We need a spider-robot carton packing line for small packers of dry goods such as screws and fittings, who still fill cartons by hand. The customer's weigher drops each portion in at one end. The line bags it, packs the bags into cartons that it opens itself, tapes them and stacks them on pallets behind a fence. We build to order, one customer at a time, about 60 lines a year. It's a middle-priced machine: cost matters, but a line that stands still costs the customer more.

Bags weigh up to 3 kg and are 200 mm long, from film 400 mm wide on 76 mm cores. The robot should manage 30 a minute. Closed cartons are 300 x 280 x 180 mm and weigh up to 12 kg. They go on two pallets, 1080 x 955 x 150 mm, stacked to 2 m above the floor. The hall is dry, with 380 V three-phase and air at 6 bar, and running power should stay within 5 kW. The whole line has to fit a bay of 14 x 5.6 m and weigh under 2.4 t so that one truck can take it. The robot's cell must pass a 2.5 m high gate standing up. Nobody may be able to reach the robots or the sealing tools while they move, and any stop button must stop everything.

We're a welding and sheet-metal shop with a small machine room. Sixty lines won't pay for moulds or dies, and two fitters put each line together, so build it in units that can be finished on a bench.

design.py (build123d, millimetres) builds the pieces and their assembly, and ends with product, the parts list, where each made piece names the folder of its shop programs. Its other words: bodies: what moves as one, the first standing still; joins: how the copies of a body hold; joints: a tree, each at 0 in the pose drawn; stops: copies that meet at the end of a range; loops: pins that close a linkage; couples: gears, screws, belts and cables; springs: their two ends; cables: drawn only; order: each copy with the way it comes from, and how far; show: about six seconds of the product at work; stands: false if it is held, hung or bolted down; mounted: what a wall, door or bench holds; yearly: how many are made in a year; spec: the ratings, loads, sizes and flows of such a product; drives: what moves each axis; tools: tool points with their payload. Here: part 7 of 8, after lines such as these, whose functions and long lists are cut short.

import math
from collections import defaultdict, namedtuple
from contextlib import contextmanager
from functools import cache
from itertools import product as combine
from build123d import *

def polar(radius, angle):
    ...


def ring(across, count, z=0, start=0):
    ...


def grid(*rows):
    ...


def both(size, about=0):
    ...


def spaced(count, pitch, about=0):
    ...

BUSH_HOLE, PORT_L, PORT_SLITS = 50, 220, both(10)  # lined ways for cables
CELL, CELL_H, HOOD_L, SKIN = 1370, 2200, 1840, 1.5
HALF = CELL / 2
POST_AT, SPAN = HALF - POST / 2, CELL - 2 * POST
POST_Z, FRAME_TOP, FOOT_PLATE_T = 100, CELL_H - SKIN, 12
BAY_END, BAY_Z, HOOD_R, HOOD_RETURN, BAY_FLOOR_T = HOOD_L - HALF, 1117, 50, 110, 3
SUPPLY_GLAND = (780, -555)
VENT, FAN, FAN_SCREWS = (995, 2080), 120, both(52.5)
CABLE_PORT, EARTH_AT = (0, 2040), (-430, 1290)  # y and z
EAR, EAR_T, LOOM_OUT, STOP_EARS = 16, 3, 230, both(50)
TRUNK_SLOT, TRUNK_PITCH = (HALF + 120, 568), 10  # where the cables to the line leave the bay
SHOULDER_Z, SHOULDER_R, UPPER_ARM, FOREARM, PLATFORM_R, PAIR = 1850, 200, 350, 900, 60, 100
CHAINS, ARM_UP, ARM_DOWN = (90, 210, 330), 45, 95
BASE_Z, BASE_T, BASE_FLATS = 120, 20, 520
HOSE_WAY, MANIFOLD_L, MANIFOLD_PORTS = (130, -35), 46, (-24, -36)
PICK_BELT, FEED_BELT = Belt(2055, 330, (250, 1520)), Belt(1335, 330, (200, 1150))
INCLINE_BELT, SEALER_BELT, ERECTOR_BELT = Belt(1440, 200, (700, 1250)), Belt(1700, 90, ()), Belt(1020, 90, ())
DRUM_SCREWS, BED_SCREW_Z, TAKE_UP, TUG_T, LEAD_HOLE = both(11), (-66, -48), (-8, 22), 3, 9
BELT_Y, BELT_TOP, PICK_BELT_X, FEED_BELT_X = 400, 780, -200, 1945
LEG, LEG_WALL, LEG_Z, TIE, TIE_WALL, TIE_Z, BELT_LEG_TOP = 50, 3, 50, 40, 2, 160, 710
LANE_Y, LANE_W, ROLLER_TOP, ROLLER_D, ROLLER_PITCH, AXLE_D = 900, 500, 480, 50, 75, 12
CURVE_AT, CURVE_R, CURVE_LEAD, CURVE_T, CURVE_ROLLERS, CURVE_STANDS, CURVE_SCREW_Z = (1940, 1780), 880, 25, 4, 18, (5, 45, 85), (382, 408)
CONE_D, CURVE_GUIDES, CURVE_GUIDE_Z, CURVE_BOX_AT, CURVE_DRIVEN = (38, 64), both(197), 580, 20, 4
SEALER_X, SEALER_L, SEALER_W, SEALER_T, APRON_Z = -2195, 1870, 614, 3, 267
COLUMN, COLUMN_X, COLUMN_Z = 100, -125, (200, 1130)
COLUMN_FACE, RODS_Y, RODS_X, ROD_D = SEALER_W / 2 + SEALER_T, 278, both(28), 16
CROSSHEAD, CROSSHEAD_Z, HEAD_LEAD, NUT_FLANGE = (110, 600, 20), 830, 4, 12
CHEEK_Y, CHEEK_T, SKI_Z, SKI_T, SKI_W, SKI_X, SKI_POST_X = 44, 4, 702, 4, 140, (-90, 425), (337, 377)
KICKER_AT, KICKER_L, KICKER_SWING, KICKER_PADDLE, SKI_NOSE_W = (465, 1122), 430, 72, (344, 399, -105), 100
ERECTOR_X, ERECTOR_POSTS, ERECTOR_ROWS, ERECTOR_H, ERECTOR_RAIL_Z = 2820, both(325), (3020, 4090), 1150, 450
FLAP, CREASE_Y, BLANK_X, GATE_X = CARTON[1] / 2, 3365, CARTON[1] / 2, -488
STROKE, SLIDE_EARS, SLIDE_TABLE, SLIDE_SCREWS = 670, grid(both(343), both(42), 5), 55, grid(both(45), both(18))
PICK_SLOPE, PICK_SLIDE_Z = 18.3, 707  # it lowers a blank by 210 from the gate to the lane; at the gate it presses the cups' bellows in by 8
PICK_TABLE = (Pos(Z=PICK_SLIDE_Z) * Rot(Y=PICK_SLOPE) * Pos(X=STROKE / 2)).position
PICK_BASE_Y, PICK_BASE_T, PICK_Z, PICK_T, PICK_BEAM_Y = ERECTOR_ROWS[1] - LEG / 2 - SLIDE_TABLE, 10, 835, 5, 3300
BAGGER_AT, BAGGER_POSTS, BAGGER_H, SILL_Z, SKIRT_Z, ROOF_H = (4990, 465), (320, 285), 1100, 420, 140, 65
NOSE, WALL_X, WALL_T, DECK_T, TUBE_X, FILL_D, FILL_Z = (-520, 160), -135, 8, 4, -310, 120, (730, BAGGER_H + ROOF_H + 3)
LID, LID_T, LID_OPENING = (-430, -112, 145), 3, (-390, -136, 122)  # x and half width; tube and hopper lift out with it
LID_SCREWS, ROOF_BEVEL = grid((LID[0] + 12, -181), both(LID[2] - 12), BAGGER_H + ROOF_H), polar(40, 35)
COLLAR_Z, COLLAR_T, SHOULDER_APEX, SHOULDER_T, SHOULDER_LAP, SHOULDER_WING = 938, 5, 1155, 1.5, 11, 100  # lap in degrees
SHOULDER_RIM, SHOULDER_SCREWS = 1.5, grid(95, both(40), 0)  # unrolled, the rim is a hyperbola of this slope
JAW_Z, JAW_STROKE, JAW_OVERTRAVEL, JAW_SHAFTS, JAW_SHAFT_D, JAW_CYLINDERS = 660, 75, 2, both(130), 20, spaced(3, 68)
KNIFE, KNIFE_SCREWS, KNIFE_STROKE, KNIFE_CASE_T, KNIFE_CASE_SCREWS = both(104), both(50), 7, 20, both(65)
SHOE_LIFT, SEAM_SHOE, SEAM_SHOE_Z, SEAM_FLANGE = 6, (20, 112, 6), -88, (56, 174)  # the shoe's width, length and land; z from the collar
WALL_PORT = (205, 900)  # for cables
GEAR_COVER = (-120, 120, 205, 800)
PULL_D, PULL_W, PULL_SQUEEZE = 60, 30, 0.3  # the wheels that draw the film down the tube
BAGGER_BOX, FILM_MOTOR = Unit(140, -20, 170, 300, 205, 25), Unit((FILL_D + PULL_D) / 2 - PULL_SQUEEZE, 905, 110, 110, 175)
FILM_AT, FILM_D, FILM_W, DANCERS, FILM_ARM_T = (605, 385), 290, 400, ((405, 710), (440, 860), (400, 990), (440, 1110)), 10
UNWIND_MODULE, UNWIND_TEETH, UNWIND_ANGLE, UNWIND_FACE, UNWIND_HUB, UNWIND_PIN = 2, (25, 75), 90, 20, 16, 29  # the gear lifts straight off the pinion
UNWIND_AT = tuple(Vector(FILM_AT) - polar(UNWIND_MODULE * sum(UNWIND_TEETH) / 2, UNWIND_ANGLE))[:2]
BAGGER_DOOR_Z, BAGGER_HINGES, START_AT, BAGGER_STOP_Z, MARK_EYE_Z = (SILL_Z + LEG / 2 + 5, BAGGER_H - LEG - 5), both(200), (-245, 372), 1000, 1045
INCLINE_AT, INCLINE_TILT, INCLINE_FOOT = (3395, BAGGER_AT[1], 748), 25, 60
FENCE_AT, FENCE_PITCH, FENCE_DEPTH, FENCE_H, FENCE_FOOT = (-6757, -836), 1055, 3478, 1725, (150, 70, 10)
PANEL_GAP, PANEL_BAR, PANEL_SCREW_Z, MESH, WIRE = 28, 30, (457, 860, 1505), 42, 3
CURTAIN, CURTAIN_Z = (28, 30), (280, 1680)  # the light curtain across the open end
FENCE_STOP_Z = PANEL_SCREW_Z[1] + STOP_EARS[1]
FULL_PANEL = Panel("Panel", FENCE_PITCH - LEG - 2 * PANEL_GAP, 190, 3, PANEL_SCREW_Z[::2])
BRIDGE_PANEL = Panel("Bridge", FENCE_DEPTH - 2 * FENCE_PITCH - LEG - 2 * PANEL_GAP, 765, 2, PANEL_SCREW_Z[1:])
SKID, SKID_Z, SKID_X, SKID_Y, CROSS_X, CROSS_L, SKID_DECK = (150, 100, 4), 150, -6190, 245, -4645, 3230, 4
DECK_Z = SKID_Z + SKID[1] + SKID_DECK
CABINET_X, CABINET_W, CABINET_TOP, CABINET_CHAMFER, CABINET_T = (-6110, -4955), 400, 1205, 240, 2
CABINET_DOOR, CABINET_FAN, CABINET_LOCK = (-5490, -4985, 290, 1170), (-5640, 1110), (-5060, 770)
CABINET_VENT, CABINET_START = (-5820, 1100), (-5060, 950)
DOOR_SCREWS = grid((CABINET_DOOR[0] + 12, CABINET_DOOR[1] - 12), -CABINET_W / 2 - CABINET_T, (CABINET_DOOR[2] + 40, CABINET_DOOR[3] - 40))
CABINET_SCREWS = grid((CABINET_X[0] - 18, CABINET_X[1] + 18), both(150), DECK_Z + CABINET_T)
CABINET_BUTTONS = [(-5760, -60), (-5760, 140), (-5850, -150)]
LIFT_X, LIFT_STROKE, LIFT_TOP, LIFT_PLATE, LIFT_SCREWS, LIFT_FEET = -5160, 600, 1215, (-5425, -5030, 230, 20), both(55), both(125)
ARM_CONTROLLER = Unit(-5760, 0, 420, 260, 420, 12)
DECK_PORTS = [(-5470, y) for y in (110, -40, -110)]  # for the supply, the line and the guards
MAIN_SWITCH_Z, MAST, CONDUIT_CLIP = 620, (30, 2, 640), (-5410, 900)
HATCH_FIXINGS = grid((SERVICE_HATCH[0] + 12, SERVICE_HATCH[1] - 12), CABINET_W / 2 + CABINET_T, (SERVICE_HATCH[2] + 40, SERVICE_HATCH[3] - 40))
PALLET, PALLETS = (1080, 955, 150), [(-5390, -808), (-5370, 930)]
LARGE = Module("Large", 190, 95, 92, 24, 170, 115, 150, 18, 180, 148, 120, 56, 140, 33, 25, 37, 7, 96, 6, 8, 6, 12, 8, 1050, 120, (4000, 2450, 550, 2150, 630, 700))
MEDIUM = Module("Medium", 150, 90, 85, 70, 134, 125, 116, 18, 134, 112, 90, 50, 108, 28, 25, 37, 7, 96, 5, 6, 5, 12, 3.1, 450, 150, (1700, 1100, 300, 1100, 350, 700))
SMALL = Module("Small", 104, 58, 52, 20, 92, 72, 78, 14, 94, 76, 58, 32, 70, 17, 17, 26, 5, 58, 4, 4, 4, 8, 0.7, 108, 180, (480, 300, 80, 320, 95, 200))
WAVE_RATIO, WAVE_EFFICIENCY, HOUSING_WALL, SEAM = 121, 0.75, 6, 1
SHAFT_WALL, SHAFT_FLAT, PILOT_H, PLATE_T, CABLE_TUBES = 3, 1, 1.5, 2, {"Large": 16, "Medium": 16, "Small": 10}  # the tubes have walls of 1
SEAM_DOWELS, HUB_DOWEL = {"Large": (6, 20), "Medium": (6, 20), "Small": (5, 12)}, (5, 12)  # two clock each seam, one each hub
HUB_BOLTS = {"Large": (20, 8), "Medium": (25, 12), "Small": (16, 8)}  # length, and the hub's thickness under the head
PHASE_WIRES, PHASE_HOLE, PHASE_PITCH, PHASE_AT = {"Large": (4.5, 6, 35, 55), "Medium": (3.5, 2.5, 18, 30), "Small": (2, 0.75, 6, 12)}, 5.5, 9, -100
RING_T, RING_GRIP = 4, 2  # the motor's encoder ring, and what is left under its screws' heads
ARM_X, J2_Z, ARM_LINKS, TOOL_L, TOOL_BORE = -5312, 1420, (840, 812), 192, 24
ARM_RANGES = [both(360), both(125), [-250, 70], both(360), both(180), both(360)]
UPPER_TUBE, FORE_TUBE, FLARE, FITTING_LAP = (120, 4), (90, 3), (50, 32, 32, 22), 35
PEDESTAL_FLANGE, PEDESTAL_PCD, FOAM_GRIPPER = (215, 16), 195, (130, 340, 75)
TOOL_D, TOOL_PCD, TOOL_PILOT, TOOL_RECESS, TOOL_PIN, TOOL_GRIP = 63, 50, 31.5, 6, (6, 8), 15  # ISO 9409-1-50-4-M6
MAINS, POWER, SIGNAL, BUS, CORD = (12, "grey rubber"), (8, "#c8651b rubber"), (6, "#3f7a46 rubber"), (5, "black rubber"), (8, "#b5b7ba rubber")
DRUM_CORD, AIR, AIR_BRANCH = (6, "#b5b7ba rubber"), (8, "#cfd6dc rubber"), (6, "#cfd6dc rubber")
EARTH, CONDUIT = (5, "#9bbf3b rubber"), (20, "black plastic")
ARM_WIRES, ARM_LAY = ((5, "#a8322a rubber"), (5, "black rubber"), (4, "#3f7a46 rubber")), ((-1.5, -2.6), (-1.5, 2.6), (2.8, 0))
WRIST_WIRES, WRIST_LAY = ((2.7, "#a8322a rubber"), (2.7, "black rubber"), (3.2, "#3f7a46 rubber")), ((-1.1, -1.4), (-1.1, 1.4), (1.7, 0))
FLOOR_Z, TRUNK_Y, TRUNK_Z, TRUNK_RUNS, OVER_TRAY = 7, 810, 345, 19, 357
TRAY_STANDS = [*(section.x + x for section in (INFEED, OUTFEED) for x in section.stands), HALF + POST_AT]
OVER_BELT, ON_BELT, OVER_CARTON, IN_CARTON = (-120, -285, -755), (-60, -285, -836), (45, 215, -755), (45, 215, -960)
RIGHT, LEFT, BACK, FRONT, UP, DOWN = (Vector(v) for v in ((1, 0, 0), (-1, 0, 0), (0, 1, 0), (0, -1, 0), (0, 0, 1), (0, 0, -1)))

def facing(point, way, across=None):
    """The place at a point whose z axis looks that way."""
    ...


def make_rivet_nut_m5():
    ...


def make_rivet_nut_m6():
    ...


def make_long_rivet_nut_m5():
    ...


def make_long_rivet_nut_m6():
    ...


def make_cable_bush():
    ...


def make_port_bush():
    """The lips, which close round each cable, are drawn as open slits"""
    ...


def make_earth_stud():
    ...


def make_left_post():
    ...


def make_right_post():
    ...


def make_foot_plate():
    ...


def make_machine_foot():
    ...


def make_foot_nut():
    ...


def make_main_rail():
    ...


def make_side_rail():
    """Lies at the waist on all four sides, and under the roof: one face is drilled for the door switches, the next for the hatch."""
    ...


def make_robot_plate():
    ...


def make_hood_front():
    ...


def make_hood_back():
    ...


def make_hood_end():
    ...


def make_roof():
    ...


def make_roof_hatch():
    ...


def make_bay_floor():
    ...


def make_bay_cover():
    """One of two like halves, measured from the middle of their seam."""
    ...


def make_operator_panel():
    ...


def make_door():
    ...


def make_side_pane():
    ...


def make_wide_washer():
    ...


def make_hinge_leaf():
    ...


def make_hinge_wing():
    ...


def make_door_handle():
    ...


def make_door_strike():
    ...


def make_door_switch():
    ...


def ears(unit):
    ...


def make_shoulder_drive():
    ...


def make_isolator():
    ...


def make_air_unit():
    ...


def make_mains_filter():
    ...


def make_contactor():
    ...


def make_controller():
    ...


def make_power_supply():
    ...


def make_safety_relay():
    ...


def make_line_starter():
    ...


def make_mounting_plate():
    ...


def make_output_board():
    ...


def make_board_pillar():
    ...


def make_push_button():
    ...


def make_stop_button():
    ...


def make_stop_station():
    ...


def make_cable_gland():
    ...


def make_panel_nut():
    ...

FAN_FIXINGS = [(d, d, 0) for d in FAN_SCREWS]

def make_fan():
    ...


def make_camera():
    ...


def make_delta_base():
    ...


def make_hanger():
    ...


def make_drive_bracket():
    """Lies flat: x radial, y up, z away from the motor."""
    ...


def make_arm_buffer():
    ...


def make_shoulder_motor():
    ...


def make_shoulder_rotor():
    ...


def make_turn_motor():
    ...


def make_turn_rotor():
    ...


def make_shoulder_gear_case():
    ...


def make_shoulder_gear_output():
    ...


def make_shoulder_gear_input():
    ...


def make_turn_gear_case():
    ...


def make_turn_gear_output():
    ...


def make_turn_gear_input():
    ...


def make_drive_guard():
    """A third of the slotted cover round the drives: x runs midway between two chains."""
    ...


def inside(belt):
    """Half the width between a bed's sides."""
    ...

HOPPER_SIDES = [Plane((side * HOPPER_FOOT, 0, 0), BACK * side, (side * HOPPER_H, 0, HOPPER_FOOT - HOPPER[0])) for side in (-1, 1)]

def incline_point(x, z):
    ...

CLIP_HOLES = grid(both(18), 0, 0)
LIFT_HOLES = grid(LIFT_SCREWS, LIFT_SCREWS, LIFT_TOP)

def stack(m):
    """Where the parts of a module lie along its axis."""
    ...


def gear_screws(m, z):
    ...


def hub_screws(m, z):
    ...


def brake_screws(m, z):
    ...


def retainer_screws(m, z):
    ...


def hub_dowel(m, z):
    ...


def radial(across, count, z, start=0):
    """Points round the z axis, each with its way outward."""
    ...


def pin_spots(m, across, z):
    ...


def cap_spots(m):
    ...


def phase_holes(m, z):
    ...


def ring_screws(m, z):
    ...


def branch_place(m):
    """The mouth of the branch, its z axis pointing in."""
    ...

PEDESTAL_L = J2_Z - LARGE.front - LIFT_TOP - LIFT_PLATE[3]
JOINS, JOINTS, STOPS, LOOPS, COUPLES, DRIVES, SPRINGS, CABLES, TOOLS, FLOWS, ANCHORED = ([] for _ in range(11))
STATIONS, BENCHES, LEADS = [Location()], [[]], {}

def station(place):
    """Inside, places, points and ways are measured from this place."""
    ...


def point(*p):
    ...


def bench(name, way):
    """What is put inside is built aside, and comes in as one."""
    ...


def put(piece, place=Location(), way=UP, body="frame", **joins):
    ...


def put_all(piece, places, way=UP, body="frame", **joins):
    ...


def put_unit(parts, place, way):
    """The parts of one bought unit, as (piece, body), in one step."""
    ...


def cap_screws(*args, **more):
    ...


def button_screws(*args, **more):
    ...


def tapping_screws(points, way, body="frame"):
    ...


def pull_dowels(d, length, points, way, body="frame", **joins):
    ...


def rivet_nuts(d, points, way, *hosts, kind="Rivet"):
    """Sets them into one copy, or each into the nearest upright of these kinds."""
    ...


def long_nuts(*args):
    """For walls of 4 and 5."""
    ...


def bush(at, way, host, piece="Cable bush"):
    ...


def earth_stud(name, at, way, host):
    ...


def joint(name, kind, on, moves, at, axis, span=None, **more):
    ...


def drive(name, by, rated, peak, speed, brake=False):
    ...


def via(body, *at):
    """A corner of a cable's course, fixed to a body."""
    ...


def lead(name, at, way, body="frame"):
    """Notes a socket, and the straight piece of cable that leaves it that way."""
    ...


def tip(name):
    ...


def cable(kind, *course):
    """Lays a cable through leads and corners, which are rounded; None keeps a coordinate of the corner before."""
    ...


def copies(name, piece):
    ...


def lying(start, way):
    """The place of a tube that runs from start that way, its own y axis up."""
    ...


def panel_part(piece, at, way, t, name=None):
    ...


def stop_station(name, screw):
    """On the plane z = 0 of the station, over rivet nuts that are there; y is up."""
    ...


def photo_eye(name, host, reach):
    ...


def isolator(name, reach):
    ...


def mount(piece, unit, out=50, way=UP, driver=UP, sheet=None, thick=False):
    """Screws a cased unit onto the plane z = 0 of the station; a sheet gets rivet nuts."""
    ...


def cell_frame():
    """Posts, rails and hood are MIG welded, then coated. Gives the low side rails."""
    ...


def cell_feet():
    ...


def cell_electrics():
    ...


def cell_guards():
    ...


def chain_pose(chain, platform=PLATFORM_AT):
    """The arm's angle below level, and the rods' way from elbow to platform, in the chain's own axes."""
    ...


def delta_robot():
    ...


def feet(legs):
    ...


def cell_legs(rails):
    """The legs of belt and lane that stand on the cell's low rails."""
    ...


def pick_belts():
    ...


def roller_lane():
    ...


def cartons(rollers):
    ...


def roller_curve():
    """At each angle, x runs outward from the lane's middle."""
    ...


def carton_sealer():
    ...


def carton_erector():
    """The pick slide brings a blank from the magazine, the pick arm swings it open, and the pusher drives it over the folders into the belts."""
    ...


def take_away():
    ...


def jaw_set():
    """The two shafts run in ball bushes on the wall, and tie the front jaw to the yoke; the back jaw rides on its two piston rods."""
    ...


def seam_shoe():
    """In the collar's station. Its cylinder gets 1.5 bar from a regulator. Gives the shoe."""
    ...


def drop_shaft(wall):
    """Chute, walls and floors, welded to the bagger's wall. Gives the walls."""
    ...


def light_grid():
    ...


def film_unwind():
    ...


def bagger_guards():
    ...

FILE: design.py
def bagger():
    (px, py), sill_top = BAGGER_POSTS, SILL_Z + LEG / 2
    with station(Pos(*BAGGER_AT)):
        posts = [put(piece, Pos(x, y, LEG_Z) * Rot(Z=180 * (y > 0))) for y in both(py) for piece, x in (("Bagger post", -px), ("Film post", px))]
        rails = [put("Bagger long rail", lying((LEG / 2 - px, out.Y * py, z), RIGHT), out, weld=ends) for z in (SILL_Z, BAGGER_H - LEG / 2) for out, ends in ((FRONT, posts[:2]), (BACK, posts[2:]))]
        put_all("Bagger cross rail", [facing((px, LEG / 2 - py, z), BACK, UP) for z in (SKIRT_Z + 20, SILL_Z)], RIGHT, weld=posts[1::2])
        eye_rail = put("Bagger cross rail", lying((px, LEG / 2 - py, MARK_EYE_Z), BACK), RIGHT, weld=posts[1::2])
        wall = put("Bagger wall", way=LEFT, weld=rails)
        deck = put("Bagger deck", Pos(Z=sill_top), weld=rails[:2])
        cover = put("Gear cover", weld=deck)
        shelf = put("Controller shelf", Pos(Z=GEAR_COVER[3]), weld=cover)
        cheeks = drop_shaft(wall)
        put("Forming collar", Pos(TUBE_X, 0, COLLAR_Z), LEFT, weld=wall)
        earth_stud("bagger", (px - 70, py - 50, sill_top + DECK_T), UP, deck)
        put("Bagger skirt", Pos(Y=-py - LEG / 2), FRONT, weld=[*posts[:2], rails[0]])
        put("Bagger back", Pos(Y=py + LEG / 2), BACK, weld=[*posts[2:], rails[1]])
        arms = [put("Film arm", Pos(Y=y), RIGHT, weld=post) for y, post in zip(both(py), posts[1::2])]
        tangent = UNWIND_ANGLE - math.degrees(math.asin((UNWIND_TEETH[1] - UNWIND_TEETH[0]) / sum(UNWIND_TEETH)))
        put("Gear guard", Pos(UNWIND_AT[0], 0, UNWIND_AT[1]) * Rot(Y=-tangent), BACK, weld=arms[0])
        roof = put("Bagger roof", Pos(Z=BAGGER_H), weld=rails[2:])
        put("Bagger nose", way=LEFT * 200, weld=posts[::2] + cheeks)
        feet(posts)
        for y in both(WALL_PORT[0]):
            bush((WALL_X + WALL_T, y, WALL_PORT[1]), RIGHT, wall)
        panel_part("Stop button", (NOSE[0] - SKIN / 2, 0, BAGGER_STOP_Z), LEFT, SKIN, "bagger stop")
        panel_part("Push button", (START_AT[0], -py - LEG / 2 - SKIN, START_AT[1]), FRONT, SKIN, "bagger start")
        with station(Pos(TUBE_X, 0, COLLAR_Z)):
            put("Forming shoulder", Pos(Z=COLLAR_T), UP * 240)
            button_screws(6, 12, SHOULDER_SCREWS, DOWN * 20)
            shoe = seam_shoe()
        light_grid()
        jaw_set()
        rivet_nuts(5, LID_SCREWS, UP, roof)
        with bench("fill tube", UP * 450):
            lid = put("Tube lid", Pos(Z=BAGGER_H + ROOF_H))
            tube = put("Fill tube", Pos(TUBE_X, 0, FILL_Z[0]), DOWN, weld=lid)
            with station(Pos(TUBE_X, 0, FILL_Z[1])):
                trough = put("Hopper trough", weld=[tube, lid])
                for plane in HOPPER_SIDES:
                    put("Hopper cheek", plane.location, RIGHT * plane.origin.X, weld=trough)
        STOPS.append({"joint": "seam shoe", "at": SHOE_LIFT, "between": [shoe, tube]})
        button_screws(5, 16, [(x, y, z + LID_T) for x, y, z in LID_SCREWS], UP)
        for name, side in (("back pull wheel", 1), ("front pull wheel", -1)):
            with station(facing((WALL_X + WALL_T, side * FILM_MOTOR.y, FILM_MOTOR.z), RIGHT, BACK)):
                drive(name, put_unit([("Film motor", "frame"), ("Pull wheel", name)], Location(), [UP * 205, LEFT * 500]), 12, 20, 660)
                button_screws(5, 16, ears(FILM_MOTOR), UP * 20)
                joint(name, "hinge", "frame", name, (0, 0, -PULL_W), UP * side)
                lead(name, (0, FILM_MOTOR.width / 2, 120), BACK * 45)
        with station(Pos(Z=GEAR_COVER[3] + 3)):
            mount("Bagger controller", BAGGER_BOX, 30, FRONT * 500, UP * 20, shelf)
        with station(facing((px + LEG / 2, 0, MARK_EYE_Z), RIGHT, FRONT)):
            photo_eye("mark eye", eye_rail, 45)  # reads the film's print marks, which set the bag's length
        film_unwind()
        bagger_guards()


def fence():
    x0, y0 = FENCE_AT
    x1, y1 = x0 + 3 * FENCE_PITCH, y0 + FENCE_DEPTH
    spots = [(x0 + k * FENCE_PITCH, y, 90 * (k < 3)) for y in (y0, y1) for k in range(4)] + [(x1, y0 + FENCE_PITCH, 0), (x1, y1 - FENCE_PITCH, 0)]
    for x, y, turn in spots:
        with station(Pos(x, y)):
            ANCHORED.append(put("Fence foot", Rot(Z=turn)))
            post = put("Fence post", Pos(Z=FENCE_FOOT[2]), weld=ANCHORED[-1])
            put("Post plug", Pos(Z=FENCE_H), press=post)
    places = [Pos(x0 + (k + 0.5) * FENCE_PITCH, y) * Rot(Z=turn) for y, turn in ((y0, 0), (y1, 180)) for k in range(3)]
    places += [Pos(x1, y) * Rot(Z=90) for y in (y0 + FENCE_PITCH / 2, y1 - FENCE_PITCH / 2, (y0 + y1) / 2)]
    for k, (place, panel) in enumerate(zip(places, [FULL_PANEL] * 8 + [BRIDGE_PANEL]), 1):
        edge, middle = panel.width / 2, (FENCE_H + panel.low) / 2
        with station(place):
            for out in (LEFT, RIGHT):
                rivet_nuts(6, [out * (edge + PANEL_GAP) + UP * z for z in panel.screws], -out, "Fence post")
            with bench(f"fence panel {k}", FRONT):
                stiles = put_all(f"{panel.kind} stile", [Rot(Z=turn) * Pos(edge - PANEL_BAR / 2, 0, panel.low) for turn in (180, 0)])
                levels = spaced(panel.rails, (FENCE_H - panel.low - PANEL_BAR) / (panel.rails - 1), middle)
                put_all(f"{panel.kind} rail", [lying((PANEL_BAR - edge, 0, z), RIGHT) for z in levels], FRONT, weld=stiles)
                put(f"{panel.kind} mesh", facing((0, PANEL_BAR / 2, middle), BACK, RIGHT), BACK, weld=stiles)
                for upright, out in zip(stiles, (LEFT, RIGHT)):
                    put_all("Panel spacer", [facing(out * edge + UP * z, out) for z in panel.screws], out, weld=upright)
            for out in (LEFT, RIGHT):
                cap_screws(6, 40, [out * (edge - SKIN) + UP * z for z in panel.screws], out * -80)
    for y, inward in ((y0, BACK), (y1, FRONT)):
        with station(facing(Vector(x0, y) + inward * LEG / 2, inward, UP.cross(inward))):
            rivet_nuts(6, grid(0, PANEL_SCREW_Z[::2], 0), UP, "Fence post")
            lead(put("Light curtain"), (0, CURTAIN_Z[0], CURTAIN[1] / 2), FRONT * 50)
            button_screws(6, 16, grid(0, PANEL_SCREW_Z[::2], 4), UP)
    with station(facing((x0 - LEG / 2, y0, FENCE_STOP_Z), LEFT, FRONT)):
        rivet_nuts(6, grid(0, STOP_EARS, 0), UP, "Fence post")
        stop_station("fence stop", 16)


def palletizer_base():
    middle, foot_z = SKID_Z + SKID[1] / 2, SKID_Z - FOOT_PLATE_T
    cross = put("Cross skid", lying((CROSS_X, -CROSS_L / 2, middle), BACK))
    skids = put_all("Skid", [lying((SKID_X, y, middle), RIGHT) for y in both(SKID_Y)], weld=cross)
    for y, beam in zip(both(SKID_Y), skids):
        put("Skid cap", lying((SKID_X, y, middle), LEFT), LEFT, weld=beam)
    for out in (FRONT, BACK):
        put("Skid cap", lying((CROSS_X, out.Y * CROSS_L / 2, middle), out), out, weld=cross)
    spots = [(CROSS_X, y, cross) for y in (*both(CROSS_L / 2 - 55), *both(290))] + [(SKID_X + 60, y, beam) for y, beam in zip(both(SKID_Y), skids)]
    for x, y, beam in spots:
        put("Foot plate", Pos(x, y, foot_z), DOWN, weld=beam)
    put_all("Lift bearer", [lying((LIFT_X + x, 0, DECK_Z - SKID_DECK), BACK) for x in LIFT_FEET], weld=skids)
    deck = put("Skid deck", weld=[cross, *skids])
    earth_stud("deck", (DECK_PORTS[0][0], DECK_PORTS[0][1] - 50, DECK_Z), UP, deck)
    long_nuts(6, [(x, y, DECK_Z) for x, y, _ in CABINET_SCREWS], UP, deck)
    for spot in DECK_PORTS:
        panel_part("Cable gland", (*spot, DECK_Z), UP, SKID_DECK)
    put_all("Foot nut", [Pos(x, y, foot_z - 18) for x, y, _ in spots], DOWN)
    ANCHORED.extend(put_all("Skid foot", [Pos(x, y) for x, y, _ in spots], DOWN * 70))
    with station(Pos(X=LIFT_X)):
        column = put_unit([("Lift column", "frame"), ("Lift ram", "lift")], Location(), UP)
        cap_screws(8, 35, grid(LIFT_FEET, LIFT_FEET, DECK_Z + 12), UP)
        joint("lift", "slide", "frame", "lift", (0, 0, CABINET_TOP - 200), UP, [0, LIFT_STROKE])
        lead("lift", (-190, 0, DECK_Z + 150), LEFT * 50)
        drive("lift", column, 2500, 3500, 150, brake=True)
    with station(Pos(Z=DECK_Z)):
        mount("Arm controller", ARM_CONTROLLER, sheet=deck, thick=True)
    with bench("cabinet", UP * 1000):
        shell = put("Cabinet shell")
        put("Cabinet front", Pos(Y=-CABINET_W / 2), FRONT, weld=shell)
        put("Cabinet back", Pos(Y=CABINET_W / 2 - CABINET_T), BACK, weld=shell)
        earth_stud("cabinet", (CABINET_X[0] + CABINET_T, 0, 800), RIGHT, shell)
        bush((ARM_X, 0, CABINET_TOP), UP, shell)
        bush((CABINET_X[0] + CABINET_T, 0, MAIN_SWITCH_Z), RIGHT, shell)
        with station(facing((CABINET_X[0], 0, MAIN_SWITCH_Z), LEFT, FRONT)):
            isolator("arm isolator", 70)
        with station(facing((CONDUIT_CLIP[0], CABINET_W / 2 - CABINET_T, CONDUIT_CLIP[1]), FRONT, RIGHT)):
            put("Conduit clip")
            button_screws(5, 16, [(x, y, -CABINET_T) for x, y, _ in CLIP_HOLES], DOWN)
        with station(facing((CABINET_FAN[0], CABINET_T - CABINET_W / 2, CABINET_FAN[1]), BACK, UP)):
            lead(put("Fan", way=LEFT * 1000), (-FAN / 2, 0, 12), LEFT * 40)
            button_screws(4, 16, [(x, y, -CABINET_T) for x, y, _ in FAN_FIXINGS], DOWN)
        for piece, spot, name in zip(("Key switch", "Key switch", "Stop button"), CABINET_BUTTONS, (None, None, "cabinet stop")):
            panel_part(piece, (*spot, CABINET_TOP), UP, CABINET_T, name)
    button_screws(6, 20, CABINET_SCREWS, UP)
    put("Service hatch", way=BACK)
    tapping_screws(HATCH_FIXINGS, BACK)
    with bench("cabinet door", FRONT):
        put("Cabinet door")
        for piece, (x, z), name in (("Key switch", CABINET_LOCK, None), ("Push button", CABINET_START, "cabinet start")):
            panel_part(piece, (x, -CABINET_W / 2 - CABINET_T, z), FRONT, CABINET_T, name)
    tapping_screws(DOOR_SCREWS, FRONT)
    with bench("lift plate", UP * (MAST[2] + 20)):
        put("Cable mast", Pos(ARM_X, 0, LIFT_TOP - MAST[2]), DOWN, "lift", weld=put("Lift plate", Pos(Z=LIFT_TOP), body="lift"))
    cap_screws(10, 25, [(LIFT_X + x, y, z + LIFT_PLATE[3] - 10.5) for x, y, z in LIFT_HOLES], UP, "lift")


def hub_seam(m):
    """Where a module's hub meets the next piece, z outward."""
    return Pos(Z=-m.front) * Rot(X=180)


def branch_seam(m):
    return branch_place(m) * Rot(X=180)


def radial_screws(m, z, body):
    """Through a socket of that size into the spigot in it."""
    for at, way in pin_spots(m, m.branch, z):
        button_screws(m.pins, 20 if m is LARGE else 16, [at], way * (30 if m is LARGE else 120), body)


def close_seam(m, z, body, socket, spigot, turn=0):
    """The socket's dowel holes lie at that angle."""
    d, length = SEAM_DOWELS[m.name]
    for at, way in radial(m.branch, 2, z, turn):
        pull_dowels(d, length, [at - way * length], way * 25, body, press=[socket, spigot])
    radial_screws(m, z, body)


def joint_module(name, m, inner_link, outer_link, hub_first, span, before):
    """Builds a module on the bench, and sets it on the piece before it by its hub or by its branch. Gives the other of the two."""
    case, out = (outer_link, inner_link) if hub_first else (inner_link, outer_link)
    z, n, rotor, (common, small) = stack(m), m.name, f"{name} rotor", ("Small", 3) if m is SMALL else ("Large", 4)
    with bench(name, UP if hub_first else LEFT):
        housing = put(f"{n} housing", body=case)
        outer, inner = put_unit([(f"{common} bearing outer", case), (f"{common} bearing inner", rotor)], Pos(Z=z.wall), DOWN * m.d)
        put("Small bearing plate" if m is SMALL else "Bearing plate", Pos(Z=z.wall - PLATE_T), DOWN * m.d, case)
        cap_screws(3, 8, retainer_screws(m, z.wall - PLATE_T), DOWN * m.d, case)
        stator = put(f"{n} stator", way=DOWN * m.d, body=case, glue=housing)
        with bench(rotor, DOWN * m.d * 1.5):  # pressed in against a sleeve that backs the bearing's inner ring
            shaft = put(f"{n} shaft", body=rotor)
            magnets = put(f"{n} rotor", way=DOWN, body=rotor, glue=shaft)
        _, output, wave = put_unit([(f"{n} wave case", case), (f"{n} wave output", out), (f"{n} wave generator", rotor)], Location(), DOWN * 70)
        cap_screws(m.screw, {6: 25, 5: 20, 4: 16}[m.screw], gear_screws(m, z.flange), DOWN, case)
        hub = put(f"{n} hub", way=DOWN, body=out)
        pull_dowels(*HUB_DOWEL, hub_dowel(m, z.face + HUB_DOWEL[1] / 2), DOWN, out, press=[hub, output])
        cap_screws(m.bolt, HUB_BOLTS[n][0], hub_screws(m, z.face - HUB_BOLTS[n][1]), DOWN, out)
        tube = put(f"{n} cable tube", Pos(Z=z.face - m.lap), DOWN * m.d * 1.2, out, glue=hub)
        put(f"{common} output ring", Pos(Z=z.driver + 7), UP * 100, out, clamp=tube)
        on_wall = Pos(Z=z.back_wall - stack(SMALL if m is SMALL else LARGE).back_wall)
        _, disc = put_unit([(f"{common} brake", case), (f"{common} brake disc", rotor)], on_wall, UP * 100)
        put(f"{common} encoder", Pos(Z=z.encoder), UP * 100, rotor)
        cap_screws(3, 8, ring_screws(m, z.encoder + RING_GRIP), UP * 100, rotor)
        put(f"{common} driver", on_wall, UP * 100, case)
        cap_screws(small, 10 * small, brake_screws(m, z.driver + 1.6), UP * 100, case)
        put(f"{n} cap", body=case)
        for at, outward in cap_spots(m):
            tapping_screws([at], outward * 20, case)
    JOINS.extend([[outer, housing, "press"], [inner, shaft, "press"], [wave, shaft, "press"], [disc, shaft, "press"]])
    joint(name, "hinge", inner_link, outer_link, (0, 0, z.flange + 3), UP, span)
    joint(rotor, "hinge", case, rotor, (0, 0, z.wall), UP)
    COUPLES.append({"follows": rotor, "drive": name, "ratio": WAVE_RATIO if hub_first else -WAVE_RATIO, "between": [wave, output], "unit": True})
    with station(hub_seam(m) if hub_first else branch_seam(m)):
        if hub_first:
            close_seam(m, m.lap / 2, inner_link, before, hub, 90 * ("housing" in before))
        else:
            close_seam(m, -m.lap / 2, inner_link, housing, before)
    plug, (x, y) = z.driver + 6.6, polar(m.brake / 2 - 9, 60)
    loop = plug + (24 if m is SMALL else 40)
    bore, window = m.d / 2 - HOUSING_WALL - 6, (z.back_wall + 0.35 * m.hub) / 2
    for k, (dx, dy) in enumerate(WRIST_LAY if m is SMALL else ARM_LAY):
        inside_cap = ((9 - m.brake / 2, dy, plug), (9 - m.brake / 2 - dx, dy, loop + dx), (dx, dy, loop + dx))
        LEADS[f"{name} hub {k}"] = [*(via(case, *p) for p in inside_cap), via(out, dx, dy, z.wall), via(out, dx, dy, z.face - m.lap - 3)]
        way_out = ((x, y + dy, plug), (x, y + dy, loop + dx), (bore - 7 + dx, dy, loop + dx), (bore + dx, dy, window - dx), (m.mouth - m.lap - 7, dy, dx))
        LEADS[f"{name} branch {k}"] = [via(case, *p) for p in way_out]
    d = PHASE_WIRES[n][0]
    for k, (x, y, _) in enumerate(phase_holes(m, 0)):  # the wires arch over each other into the motor's plug
        pin, arch = tuple((Rot(Z=-60) * Pos(m.brake / 2 - 9, (1 - k) * (d + 1))).position)[:2], plug + 4 * d + (2 - k) * (d + 1.5)
        cable((d, "black rubber"), *(via(case, *p) for p in ((x, y, z.stator_end), (x, y, arch), (*pin, arch), (*pin, plug))))
    drive(name, [stator, magnets], round(m.torque * WAVE_RATIO * WAVE_EFFICIENCY), m.peak, m.speed, brake=True)
    return housing if hub_first else hub


def palletizer_arm():
    j3_z, side = J2_Z + ARM_LINKS[0], LARGE.mouth + LARGE.front
    fore_y, wrist_x = side - MEDIUM.front - MEDIUM.mouth, ARM_X + ARM_LINKS[1]
    tool_y = fore_y + SMALL.front + SMALL.mouth
    places = [facing((ARM_X, 0, J2_Z), UP, BACK), facing((ARM_X, side, J2_Z), BACK, UP), facing((ARM_X, side, j3_z), BACK, DOWN),
              facing((ARM_X, fore_y, j3_z), LEFT, BACK), facing((wrist_x, fore_y, j3_z), FRONT, LEFT), facing((wrist_x, tool_y, j3_z), UP, FRONT)]
    modules, links = (LARGE, LARGE, MEDIUM, MEDIUM, SMALL, SMALL), ["lift", *(f"link {k}" for k in range(1, 7))]

    def tube_link(kind, root, start, head, body):
        """Glued in a jig that holds both fittings by their dowel holes."""
        with bench(f"{kind.lower()} link", root.z_axis.direction):
            fitting = put(f"{kind} root", root, body=body)
            tube = put(f"{kind} tube", root * Pos(Z=start), root.z_axis.direction, body, glue=fitting)
            return fitting, put(f"{kind} head", head, root.z_axis.direction, body, glue=tube)

    with station(places[0] * hub_seam(LARGE)):
        last = put("Pedestal", way=DOWN, body="lift")
        pull_dowels(6, 20, ring(PEDESTAL_PCD, 2, PEDESTAL_L + 10), DOWN, "lift", press=[last, "Lift plate-1"])
        cap_screws(8, 35, ring(PEDESTAL_PCD, 6, PEDESTAL_L - PEDESTAL_FLANGE[1], 30), DOWN, "lift")
    for k, (m, place, span) in enumerate(zip(modules, places, ARM_RANGES)):
        with station(place):
            last = joint_module(f"J{k + 1}", m, links[k], links[k + 1], k < 2, span, last)
        if k == 1:
            root, head = tube_link("Upper", place * branch_seam(m), FLARE[0], places[2] * branch_seam(MEDIUM), links[2])
            with station(place * branch_seam(m)):
                close_seam(m, -m.lap / 2, links[2], last, root)
        if k == 3:
            root, head = tube_link("Fore", place * hub_seam(m), m.lap + FLARE[2], places[4] * branch_seam(SMALL), links[4])
            with station(place * hub_seam(m)):
                close_seam(m, m.lap / 2, links[4], root, last)
        if k in (1, 3):
            last = head
    with station(places[5] * hub_seam(SMALL)):
        adapter = put("Tool adapter", body="link 6")
        close_seam(SMALL, SMALL.lap / 2, "link 6", adapter, last)
        with station(Pos(Z=TOOL_L) * Rot(Z=90)):
            pull_dowels(TOOL_PIN[0], 20, [(TOOL_PCD / 2, 0, -7)], UP, "link 6", press=adapter)
            gripper = put("Foam gripper", body="link 6")
            cap_screws(6, 25, ring(TOOL_PCD, 4, TOOL_GRIP, 45), UP * 90, "link 6")
            for k, spot in enumerate(WRIST_LAY):
                LEADS[f"gripper {k}"] = [via("link 6", *spot, 1 - TOOL_RECESS)]
            TOOLS.append({"on": gripper, "at": point(0, 0, FOAM_GRIPPER[2]), "payload_kg": 12})


def loom(kind, a, b):
    """Between two sockets of the control bay, in front of its units."""
    cable(kind, a, (tip(a).X, tip(b).Y, None), (None, None, tip(b).Z), b)


def bay_wiring():
    x, y = (HALF + v for v in SUPPLY_GLAND)
    drives = [f"Shoulder drive-{k}" for k in (1, 2, 3, 4)]
    cable(MAINS, (x, y, CELL_H + 20), (x, y, CELL_H - 130), (tip("isolator supply").X, None, None), (None, tip("isolator supply").Y - 60, None), (None, None, tip("isolator supply").Z), "isolator supply")
    for a, b in (("isolator load", "Mains filter-1.1"), ("Mains filter-1.0", "Contactor-1.2"), ("Mains filter-1.0", "Power supply-1.2"), ("Contactor-1.0", "Line starter-1.12")):
        loom(POWER, a, b)
    for stud in ("plate", "cell", "cover"):
        loom(EARTH, "isolator supply", f"{stud} earth")
    for before, name in zip(["Contactor-1.0", *(f"{d}.1" for d in drives)], drives):
        loom(POWER, before, f"{name}.1")
    for before, name in zip(["Controller-1.5", *(f"{d}.3" for d in drives[::-1])], drives[::-1]):
        loom(SIGNAL, before, f"{name}.3")
    for k, name in enumerate(drives):
        loom(BUS, "Safety relay-1.4", f"{name}.2")
        if k < 3:
            loom(BUS, f"board.{k}", f"{name}.0")
    for a, b in (("Power supply-1.1", "Controller-1.0"), ("Power supply-1.0", "Safety relay-1.3"), ("Safety relay-1.3", "board.5"), ("Safety relay-1.2", "Contactor-1.1"),
                 ("Controller-1.1", "board.6"), ("Controller-1.4", "Line starter-1.11"),
                 ("Controller-1.3", "Camera-1"), ("Power supply-1.1", "Fan-1"), ("Safety relay-1.0", "Stop button-1"), ("Safety relay-1.2", "air coils"), ("Controller-1.2", "air coils"),
                 *(("Controller-1.2", f"Push button-{k}") for k in (1, 2, 3))):
        loom(BUS, a, b)


def roof_wiring():
    """From the bay through the port in the mounting plate, and on under the roof."""
    ports = iter(grid(spaced(7, 26, HALF + CABLE_PORT[0]), [CABLE_PORT[1] + z for z in PORT_SLITS]))

    def through_port(kind, start, *course):
        cable(kind, start, (None, *next(ports)), (HALF + 480, None, None), *course)

    def to_motor(name, drive_unit, lane):
        for kind, plug, socket, shift in ((POWER, "power", 5, 0), (SIGNAL, "encoder", 4, 14)):
            end = tip(f"{name} {plug}")
            through_port(kind, f"{drive_unit}.{socket}", (HALF + 400, HALF + lane + shift, None), (end.X, None, None), (None, end.Y, None), f"{name} {plug}")

    def to_doors(near, far, side):
        """The switches of the two leaves are in series."""
        through_port(BUS, "Safety relay-1.1", (HALF + POST_AT - 70, HALF + side * (POST_AT - 70), None), (None, None, tip(near).Z), near)
        cable(BUS, near, far)

    to_doors("Door switch-2", "Door switch-1", -1)
    to_motor("shoulder 2", "Shoulder drive-2", -340)
    for start in ("board.3", "board.4"):
        through_port(BUS, start, (HALF + 330, HALF - 230, None), (HALF + 200, None, tip("Ejector-1.0").Z), "Ejector-1.0")
    to_motor("tool turn", "Shoulder drive-4", 62)
    to_motor("shoulder 3", "Shoulder drive-3", 150)
    to_motor("shoulder 1", "Shoulder drive-1", 330)
    to_doors("Door switch-3", "Door switch-4", 1)
    cable(AIR, "Ejector-1.1", (HALF + 200, HALF - 60, None), (HALF + 300, HALF, CABLE_PORT[1]), (None, *next(ports)), (tip("air outlet").X, None, None), (None, tip("air outlet").Y, None), "air outlet")
    with station(Pos(HALF, HALF, SHOULDER_Z) * Rot(Z=CHAINS[2])):
        _, elbow, way = chain_pose(CHAINS[2])
        beside = elbow + FRONT * (PAIR / 2 + 26)
        course = [via("frame", *HOSE_WAY, BASE_Z + 130), via("frame", *HOSE_WAY, 40), via("frame", SHOULDER_R - 40, -75, -50), via("arm 3", *(elbow * 0.45 + Vector(SHOULDER_R, 0, 0) * 0.55 + FRONT * 22)),
                  via("arm 3", *(elbow + Vector(-70, -60, 10))), via("rod 3a", *(beside + way * 110)), via("rod 3a", *(beside + BACK * 12 + way * 200)), via("rod 3a", *(beside + BACK * 12 + way * (FOREARM - 160))),
                  via("platform", *(beside + way * FOREARM + Vector(40, -50, 30)))]
    cable(AIR, "Ejector-1.2", *course, "swivel")

def line_wiring():
    """From the bay's floor and the air unit down to the trunk, and on in the tray under the lane and behind the belts."""
    runs, hoses, behind = iter(range(2 * TRUNK_RUNS)), iter(range(4)), BELT_Y + inside(PICK_BELT) + 24
    slits = iter(grid(spaced(11, 13, HALF + TRUNK_SLOT[1] + 5), [HALF + TRUNK_SLOT[0] + x for x in PORT_SLITS]))

    def trunk(kind, start, end, *course):
        layer, k = divmod(next(runs), TRUNK_RUNS)
        if start.startswith("Air"):
            head = [(CELL + TRUNK_PITCH * (1 + next(hoses)), None, None), (None, None, BAY_Z - 40), (None, CELL - 50, None)]
        else:
            head = [(None, None, BAY_Z + 120), (*next(slits)[::-1], None)]
        cable(kind, start, *head, (None, None, TRUNK_Z + TRUNK_PITCH * layer), (None, TRUNK_Y + TRUNK_PITCH * k, None), *course, end)

    def out_of_tray(x, y):
        return (x + 90, None, None), (x, None, OVER_TRAY), (None, y, None)

    def along_belts(k):
        return (HALF + TRUNK_SLOT[0] - 60 + TRUNK_PITCH * k, None, None), (None, behind, None), (None, None, 700 - TRUNK_PITCH * k)

    def to_bagger(k):
        (x, y), foot, aside = BAGGER_AT, incline_point(INCLINE_BELT.stands[1], BED_SCREW_Z[0]), TRUNK_PITCH * k
        return (*along_belts(3 + k), (INCLINE_AT[0], None, None), (foot[0], behind + 10, foot[1] - aside), (x - 250, y + 180 - aside, 240), (x + 365, None, None), (None, y + 245 - aside, 520),
                (None, None, 1000), (x + 270, None, None), (x + 170, y + 190 - aside, tip("Bagger controller-1.0").Z))

    def round_curve(k, *angles):
        return [(*tuple(Vector(CURVE_AT) + polar(CURVE_R - TRUNK_PITCH * k, a - 90))[:2], None) for a in angles]

    def to_erector(k):
        return (*round_curve(k, 0, 30, 60, 90), (ERECTOR_X + 100 - TRUNK_PITCH * k, 1900, None), (None, 2500, None), (None, None, 45), (None, 2900, None), (None, 3120, 140))

    def to_palletizer(k, end):
        x, y = DECK_PORTS[1]
        return (TRAY_STANDS[0] - 60, None, None), (None, None, FLOOR_Z), (x + 100, LANE_Y + y + 6 * k - 3, None), (x, None, None), (None, None, tip(end).Z)

    feeders = (f"Line starter-1.{k}" for k in range(11))
    for k, end in enumerate(("pick belt", "feed belt", "incline belt")):
        trunk(DRUM_CORD, next(feeders), end, *along_belts(k), (tip(end).X, None, None), (None, tip(end).Y, None))
    for k, (kind, start) in enumerate(((CORD, next(feeders)), (AIR, "Air unit-1.0"), (BUS, "Controller-1.6"), (BUS, "Safety relay-1.0"))):
        trunk(kind, start, f"Bagger controller-1.{BAGGER_BOX.plugs - 1 - k}", *to_bagger(k))
    for end in ("lane rollers", "outfeed rollers", "infeed rollers"):
        trunk(CORD, next(feeders), end, *out_of_tray(tip(end).X, LANE_Y + 135), (None, None, tip(end).Z))
    for side, out in (("back", 1), ("front", -1)):
        end = f"{side} sealer belt"
        trunk(DRUM_CORD, next(feeders), end, *out_of_tray(tip(end).X + 30, LANE_Y + 115 * out), (None, LANE_Y + 190 * out, 230), via(f"{side} carriage", tip(end).X, tip(end).Y, 330))
    trunk(CORD, next(feeders), "Curve box-1.0", *round_curve(0, 0, CURVE_BOX_AT - 5), (None, None, tip("Curve box-1.0").Z))
    box, stop = tip("right switch supply"), tip("erector stop")
    trunk(CORD, next(feeders), "right switch supply", *to_erector(0), (box.X - 80, box.Y + 20, box.Z))
    trunk(BUS, "Safety relay-1.0", "erector stop", *to_erector(1), (stop.X, stop.Y + 30, None), (None, None, stop.Z - 60))
    for k, (kind, start) in enumerate(((BUS, "Controller-1.7"), (AIR, "Air unit-1.1"), (BUS, "Power supply-1.1"))):
        trunk(kind, start, f"Valve block-1.{k}", *to_erector(2 + k), (tip("Valve block-1.0").X, 3900, None), (None, None, tip(f"Valve block-1.{k}").Z))
    for end in ("lane eye", "outfeed eye", "infeed eye"):
        trunk(BUS, "Controller-1.2", end, *out_of_tray(tip(end).X, tip(end).Y))
    stop = tip("sealer stop")
    trunk(BUS, "Safety relay-1.0", "sealer stop", *out_of_tray(stop.X, LANE_Y - 150), (None, None, APRON_Z - 20), (None, stop.Y, None))
    for k, start in enumerate(("Controller-1.8", "Safety relay-1.0")):
        end = f"Arm controller-1.{4 + k}"
        trunk(BUS, start, end, *to_palletizer(k, end))
    for k, end in enumerate(("kicker out", "kicker back")):
        x, y, cheek = SEALER_X + COLUMN_X + COLUMN / 2 + 12 + 8 * k, LANE_Y + COLUMN_FACE + 20, LANE_Y + CHEEK_Y + 14 + 8 * k
        on_head = [(x + 30, LANE_Y + 200, CROSSHEAD_Z + 50), (x + 60, cheek, CROSSHEAD_Z + 100), (tip(end).X, cheek, 1020 - 8 * k), (tip(end).X, tip(end).Y, 1020 - 8 * k)]
        trunk(AIR_BRANCH, f"Air unit-1.{2 + k}", end, *out_of_tray(x, LANE_Y + 150), (None, None, APRON_Z - 20), (None, y, None), (None, None, CROSSHEAD_Z + 130), *(via("sealer head", *p) for p in on_head))
    cable(AIR, "Air unit-1.4", (CELL + TRUNK_PITCH * 5, None, None), (None, None, FLOOR_Z), (None, CELL + 220, None))  # from the works' air main
    cable(BUS, "Curve box-1.1", "curve rollers")


def erector_wiring():
    supply, (left, right) = tip("left switch supply"), (tip(f"{side} erector belt") for side in ("left", "right"))
    cable(EARTH, "right switch supply", (None, 3150, tip("erector earth").Z), "erector earth")
    cable(DRUM_CORD, "right switch supply", (None, 3150, 172), (supply.X + 60, None, None), (None, supply.Y, None), (None, None, supply.Z), "left switch supply")
    cable(DRUM_CORD, "right switch load", (None, 3135, 185), (right.X, None, None), (None, 2900, None), (None, None, 50), (None, 2300, None), (None, None, right.Z), "right erector belt")
    cable(DRUM_CORD, "left switch load", (None, None, 50), (left.X, None, None), (None, 2300, None), (None, None, left.Z), "left erector belt")
    for k, port in enumerate(("out", "back")):
        end, valves = f"pusher {port}", tip(f"Valve block-1.{3 + k}")
        cable(AIR_BRANCH, f"Valve block-1.{3 + k}", (valves.X - 40 - 10 * k, None, None), (None, None, tip(end).Z - 3), (None, tip(end).Y, None), end)
        end = f"pick slide {port}"
        cable(AIR_BRANCH, f"Valve block-1.{5 + k}", (tip(end).X, None, None), (None, tip(end).Y, tip(end).Z - 90), end)
    for k, end in enumerate(("pick arm out", "pick arm back", "pick slide cup 0", "pick arm cup 0")):
        x, y, top = ERECTOR_X + TIE / 2 + 8 + 7 * k, PICK_BASE_Y - 35, PICK_Z + PICK_SLIDE_Z - PICK_TABLE.Z + TIE / 2
        loop = [(ERECTOR_X + 40, y - 7 * k, 380), (ERECTOR_X - 240, None, 430), (ERECTOR_X - 240, None, 560), via("pick slide", ERECTOR_X - 30, y - 7 * k, PICK_SLIDE_Z - 75)]
        on_beam = [(x, y - 7 * k, PICK_SLIDE_Z - 60), (x, y - 7 * k, top), (x, CREASE_Y + 140, top), (x, CREASE_Y + 120, top + 45), (tip(end).X, tip(end).Y + 60 * (k < 2), top + 45)]
        if k == 2:
            on_beam[-1:] = [(x, CREASE_Y - 150, top + 45), (tip(end).X, CREASE_Y - 150, top + 45), (tip(end).X, CREASE_Y - 150, tip(end).Z + 40)]
        cable(AIR_BRANCH, f"Valve block-1.{7 + k}", *loop, *(via("pick slide", *p) for p in on_beam), end)
    for body in ("pick slide", "pick arm"):
        cable(AIR_BRANCH, f"{body} cup 0", f"{body} cup 1")


def bagger_wiring():
    """All of it keeps below the web."""
    (x, y), (side, z), plug = BAGGER_AT, WALL_PORT, "Bagger controller-1.{}".format
    mains = BAGGER_BOX.plugs - 1

    def to_rear(aside):
        return (x + 245, None, None), (x + 260, y + aside, 990)

    def past_sill(aside, level):
        return *to_rear(aside), (None, None, 520), (x + 365, None, 500), (None, None, level)

    for number, end in ((5, "front pull wheel"), (20, "back pull wheel")):
        cable(CORD, plug(number), (x + 30, None, None), end)
    cable(BUS, plug(14), *to_rear(0), "mark eye")
    cable(EARTH, plug(mains), (tip("bagger earth").X, y + 150, None), (None, tip("bagger earth").Y, 960), "bagger earth")
    front = ((BUS, "front jaw", 0), (AIR_BRANCH, "knife out", 1), (AIR_BRANCH, "knife back", 2), (EARTH, "front jaw earth", mains), (BUS, "bagger stop", 3))
    back = ((BUS, "back jaw", 16), (EARTH, "back jaw earth", mains), (BUS, "Seam heater-1", 17), (EARTH, "seam earth", mains), (AIR_BRANCH, "seam shoe out", 18), (AIR_BRANCH, "seam shoe back", 19))
    for out, lines in ((-1, front), (1, back)):
        for k, (kind, end, number) in enumerate(lines):
            (dy, dz), (body, at) = polar(12, 360 / len(lines) * k), LEADS[end][-1]
            port, slack = y + out * side + dy, {"front jaw": JAW_STROKE, "back jaw": -JAW_STROKE}.get(body, 0) / 2
            bight = [(at.X + slack, y + out * (180 + 2 * k), max(at.Z, 830)), *([via(body, at.X, y + out * (180 + 2 * k), at.Z)] if slack else [])]
            cable(kind, plug(number), (x + 45, None, None), (x + 20, port, 1000), (None, None, z + dz), (x + WALL_X - 35, None, None), *bight, end)
    for number, cylinder, port in zip((10, 11, 12, 13), (1, 1, 2, 2), ("out", "back") * 2):
        end = f"Jaw cylinder-{cylinder} {port}"
        cable(AIR_BRANCH, plug(number), *to_rear(tip(end).Y - y + 8 * (number % 2) + 12 * (cylinder - 1)), (None, None, 750 + 25 * (tip(end).X < x - 60)), (tip(end).X, tip(end).Y, None), end)
    for port in ("out", "back"):
        cable(AIR_BRANCH, f"Jaw cylinder-1 {port}", f"Jaw cylinder-3 {port}")
    for number, end, aside in ((4, "Door switch-5", -230), (6, "dancer eye", -240)):
        cable(BUS, plug(number), *to_rear(aside), (None, None, tip(end).Z), end)
    cable(DRUM_CORD, plug(7), *past_sill(-220, tip("unwind").Z), (None, tip("unwind").Y, None), "unwind")
    for number, end, aside in ((8, "bagger start", -210), (9, "front grid", -200), (15, "back grid", 190)):
        cable(BUS, plug(number), *past_sill(aside, 330), (tip(end).X + 100, None, None), end)


def palletizer_wiring():
    (x, supply), _, (_, guards) = ((x, LANE_Y + y) for x, y in DECK_PORTS)
    switch = tip("arm isolator supply")
    cable(MAINS, (SKID_X + 200, supply, FLOOR_Z), (x, None, None), (None, None, 800), (switch.X, None, None), (None, None, switch.Z), "arm isolator supply")
    cable(MAINS, "arm isolator load", (None, LANE_Y + 60, None), (None, None, 770), (tip("Arm controller-1.11").X - 60, None, None), "Arm controller-1.11")
    cable(EARTH, "Arm controller-1.10", (x, tip("deck earth").Y, None), "deck earth")
    cable(EARTH, "Arm controller-1.10", (None, None, tip("cabinet earth").Z), "cabinet earth")
    cable(POWER, "Arm controller-1.6", (x + 30, None, None), (None, None, tip("lift").Z), "lift")
    for k, end in ((3, "Fan-2"), (7, "Key switch-1"), (8, "Key switch-2"), (2, "cabinet stop")):
        cable(BUS, f"Arm controller-1.{k}", (tip(end).X, tip(end).Y, tip(end).Z - 120), end)
    for end, y in zip(("Key switch-3", "cabinet start"), both(4, LANE_Y - 150)):
        cable(BUS, "Arm controller-1.3", (-5500, y, None), (tip(end).X - 180, None, tip(end).Z), (tip(end).X - 35, None, None), end)
    for k, (end, plug) in enumerate((("Light curtain-1", 0), ("Light curtain-2", 0), ("fence stop", 1))):
        dx, dy = polar(3.2, 120 * k)
        cable(BUS, f"Arm controller-1.{plug}", (x + dx, guards + dy, None), (None, None, FLOOR_Z), (tip(end).X, guards + 8 * k, None), (None, tip(end).Y + math.copysign(90, guards - tip(end).Y), None), (None, tip(end).Y, 90), end)
    (clip_x, clip_z), clip_y, mast = CONDUIT_CLIP, LANE_Y + CABINET_W / 2 - CABINET_T - 35, LIFT_TOP - MAST[2]
    loop = [(clip_x, clip_y, clip_z + 30), (None, None, mast - 60), via("lift", ARM_X, LANE_Y, mast - 60), via("lift", ARM_X, LANE_Y, mast + 30)]
    cable(CONDUIT, *loop)  # the wires hang in this loop, whose bight rises half as far as the lift
    for k, (wire, (dx, dy)) in enumerate(zip(ARM_WIRES, ARM_LAY)):
        cable(wire, "Arm controller-1.9", (clip_x - 90, clip_y + dy, clip_z + 90 + dx), (clip_x + dx, None, None), (None, None, clip_z + 20))
        cable(wire, via("lift", ARM_X + dx, LANE_Y + dy, mast + 20), via("lift", ARM_X + dx, LANE_Y + dy, LIFT_TOP + LIFT_PLATE[3]), f"J1 hub {k}")
    for n, (a, b) in enumerate((("J1 branch", "J2 hub"), ("J2 branch", "J3 branch"), ("J3 hub", "J4 branch"), ("J4 hub", "J5 branch"), ("J5 hub", "J6 branch"), ("J6 hub", "gripper"))):
        for k, wire in enumerate(ARM_WIRES if n < 3 else WRIST_WIRES):
            cable(wire, f"{a} {k}", f"{b} {k}")


def working_cycle():
    """The delta packs two bags, while the bagger seals and cuts two, the erector opens a carton, and the palletizer fetches one and sets it down."""
    picks = [OVER_BELT, ON_BELT, OVER_BELT, OVER_CARTON, IN_CARTON, OVER_CARTON] * 2
    arm = [(0, 0, 25, 15, 0, 0), (0, 0, 50, 15, 0, 0), (0, 0, 50, 15, 0, 0), (200, 0, 35, 10, 0, 0), (400, -30, 25, 10, 10, 30), (400, -60, 25, 10, 10, 60),
           (300, -90, 35, 15, 0, 90), (100, -90, 50, 20, 0, 90), (0, -90, 55, 20, 0, 90), (100, -80, 35, 10, 0, 80), (100, -40, 15, 5, 0, 40), (0, 0, 0, 0, 0, 0)]
    erector = [(-1, 0, 0), (-1, 0, 0), (0, 0, 0), (1, 0, 0), (1, 90, 0), (1, 90, 1), (1, 90, 2), (1, 90, 1), (1, 90, 0), (1, 0, 0), (0, 0, 0), (0, 0, 0)]
    running = {"pick belt": 1, "feed belt": 1, "incline belt": 1, "curve rollers": -1, "infeed rollers": 1, "outfeed rollers": 1, "front sealer belt": -1, "back sealer belt": -1, "left erector belt": -1, "right erector belt": -1}
    for k, (spot, (lift, j1, j2, j3, j4, j6), (slide, swing, push)) in enumerate(zip(picks, arm, erector), 1):
        move = {f"shoulder {n}": round(chain_pose(chain, Vector(spot))[0] - chain_pose(chain)[0], 1) for n, chain in enumerate(CHAINS, 1)}
        move |= {"tool turn": 180 * (spot in (OVER_CARTON, IN_CARTON)), "lift": lift, "J1": j1, "J2": j2, "J3": j3, "J4": j4, "J5": j2 + j3, "J6": j6}
        move |= {"pick slide": slide * STROKE / 2, "pick arm": swing, "pusher": push * STROKE / 2, "kicker": KICKER_SWING * (k % 6 == 3)}
        shut, drawn, paid_out = k % 6 in (1, 2, 3), 180 * (2 * (k // 6) + (k % 6 == 5)), 37 * max(0, k - 4)
        stored = math.radians(drawn * PULL_D - paid_out * FILM_D * UNWIND_TEETH[0] / UNWIND_TEETH[1]) / 4
        move |= {"back jaw": JAW_STROKE * shut, "front jaw": (JAW_STROKE - JAW_OVERTRAVEL) * shut, "knife": KNIFE_STROKE * (k % 6 == 2), "seam shoe": SHOE_LIFT * (not shut)}
        move |= {"front pull wheel": drawn, "back pull wheel": drawn, "unwind": paid_out, "dancer": round(stored), **{name: 180 * k * way for name, way in running.items()}}
        yield {"move": move, "seconds": 0.5}


with station(Pos(HALF, HALF)):
    low_rails = cell_frame()
cell_legs(low_rails)
with station(Pos(HALF, HALF)):
    cell_feet()
    with station(Pos(Z=SHOULDER_Z)):
        delta_robot()
    cell_electrics()
carton_erector()
lane_rollers = roller_lane()
roller_curve()
pick_belts()
cartons(lane_rollers)
with station(Pos(HALF, HALF)):
    cell_guards()
carton_sealer()
take_away()
bagger()
with station(Pos(Y=LANE_Y)):
    palletizer_base()
    palletizer_arm()
    ANCHORED.extend(put_all("Pallet", [Pos(*p) for p in PALLETS], LEFT * 300))
fence()
bay_wiring()
roof_wiring()
line_wiring()
erector_wiring()
bagger_wiring()
palletizer_wiring()
SHOW = list(working_cycle())


if __name__ == "__main__":
    assembly = Compound(children=[
        *copies("Rivet nut M5", make_rivet_nut_m5()),  # Rivet nut M5
        *copies("Rivet nut M6", make_rivet_nut_m6()),  # Rivet nut M6
        *copies("Long rivet nut M5", make_long_rivet_nut_m5()),  # Long rivet nut M5
        *copies("Long rivet nut M6", make_long_rivet_nut_m6()),  # Long rivet nut M6
        *copies("Cable bush", make_cable_bush()),  # Cable bush
        *copies("Port bush", make_port_bush()),  # Port bush
        *copies("Earth stud", make_earth_stud()),  # Earth stud
        *copies("Left post", make_left_post()),  # Left post
        *copies("Right post", make_right_post()),  # Right post
        *copies("Foot plate", make_foot_plate()),  # Foot plate
        *copies("Machine foot", make_machine_foot()),  # Machine foot
        *copies("Foot nut", make_foot_nut()),  # Foot nut
        *copies("Main rail", make_main_rail()),  # Main rail
        *copies("Side rail", make_side_rail()),  # Side rail
        *copies("Robot plate", make_robot_plate()),  # Robot plate
        *copies("Hood front", make_hood_front()),  # Hood front
        *copies("Hood back", make_hood_back()),  # Hood back
        *copies("Hood end", make_hood_end()),  # Hood end
        *copies("Roof", make_roof()),  # Roof
        *copies("Roof hatch", make_roof_hatch()),  # Roof hatch
        *copies("Bay floor", make_bay_floor()),  # Bay floor
        *copies("Bay cover", make_bay_cover()),  # Bay cover
        *copies("Operator panel", make_operator_panel()),  # Operator panel
        *copies("Door", make_door()),  # Door
        *copies("Side pane", make_side_pane()),  # Side pane
        *copies("Wide washer", make_wide_washer()),  # Wide washer
        *copies("Hinge leaf", make_hinge_leaf()),  # Hinge leaf
        *copies("Hinge wing", make_hinge_wing()),  # Hinge wing
        *copies("Door handle", make_door_handle()),  # Door handle
        *copies("Door strike", make_door_strike()),  # Door strike
        *copies("Door switch", make_door_switch()),  # Door switch
        *copies("Shoulder drive", make_shoulder_drive()),  # Shoulder drive
        *copies("Isolator", make_isolator()),  # Isolator
        *copies("Air unit", make_air_unit()),  # Air unit
        *copies("Mains filter", make_mains_filter()),  # Mains filter
        *copies("Contactor", make_contactor()),  # Contactor
        *copies("Controller", make_controller()),  # Controller
        *copies("Power supply", make_power_supply()),  # Power supply
        *copies("Safety relay", make_safety_relay()),  # Safety relay
        *copies("Line starter", make_line_starter()),  # Line starter
        *copies("Mounting plate", make_mounting_plate()),  # Mounting plate
        *copies("Output board", make_output_board()),  # Output board
        *copies("Board pillar", make_board_pillar()),  # Board pillar
        *copies("Push button", make_push_button()),  # Push button
        *copies("Stop button", make_stop_button()),  # Stop button
        *copies("Stop station", make_stop_station()),  # Stop station
        *copies("Cable gland", make_cable_gland()),  # Cable gland
        *copies("Panel nut", make_panel_nut()),  # Panel nut
        *copies("Fan", make_fan()),  # Fan
        *copies("Camera", make_camera()),  # Camera
        *copies("Delta base", make_delta_base()),  # Delta base
        *copies("Hanger", make_hanger()),  # Hanger
        *copies("Drive bracket", make_drive_bracket()),  # Drive bracket
        *copies("Arm buffer", make_arm_buffer()),  # Arm buffer
        *copies("Shoulder motor", make_shoulder_motor()),  # Shoulder motor
        *copies("Shoulder rotor", make_shoulder_rotor()),  # Shoulder rotor
        *copies("Turn motor", make_turn_motor()),  # Turn motor
        *copies("Turn rotor", make_turn_rotor()),  # Turn rotor
        *copies("Shoulder gear case", make_shoulder_gear_case()),  # Shoulder gear case
        *copies("Shoulder gear output", make_shoulder_gear_output()),  # Shoulder gear output
        *copies("Shoulder gear input", make_shoulder_gear_input()),  # Shoulder gear input
        *copies("Turn gear case", make_turn_gear_case()),  # Turn gear case
        *copies("Turn gear output", make_turn_gear_output()),  # Turn gear output
        *copies("Turn gear input", make_turn_gear_input()),  # Turn gear input
        *copies("Drive guard", make_drive_guard()),  # Drive guard
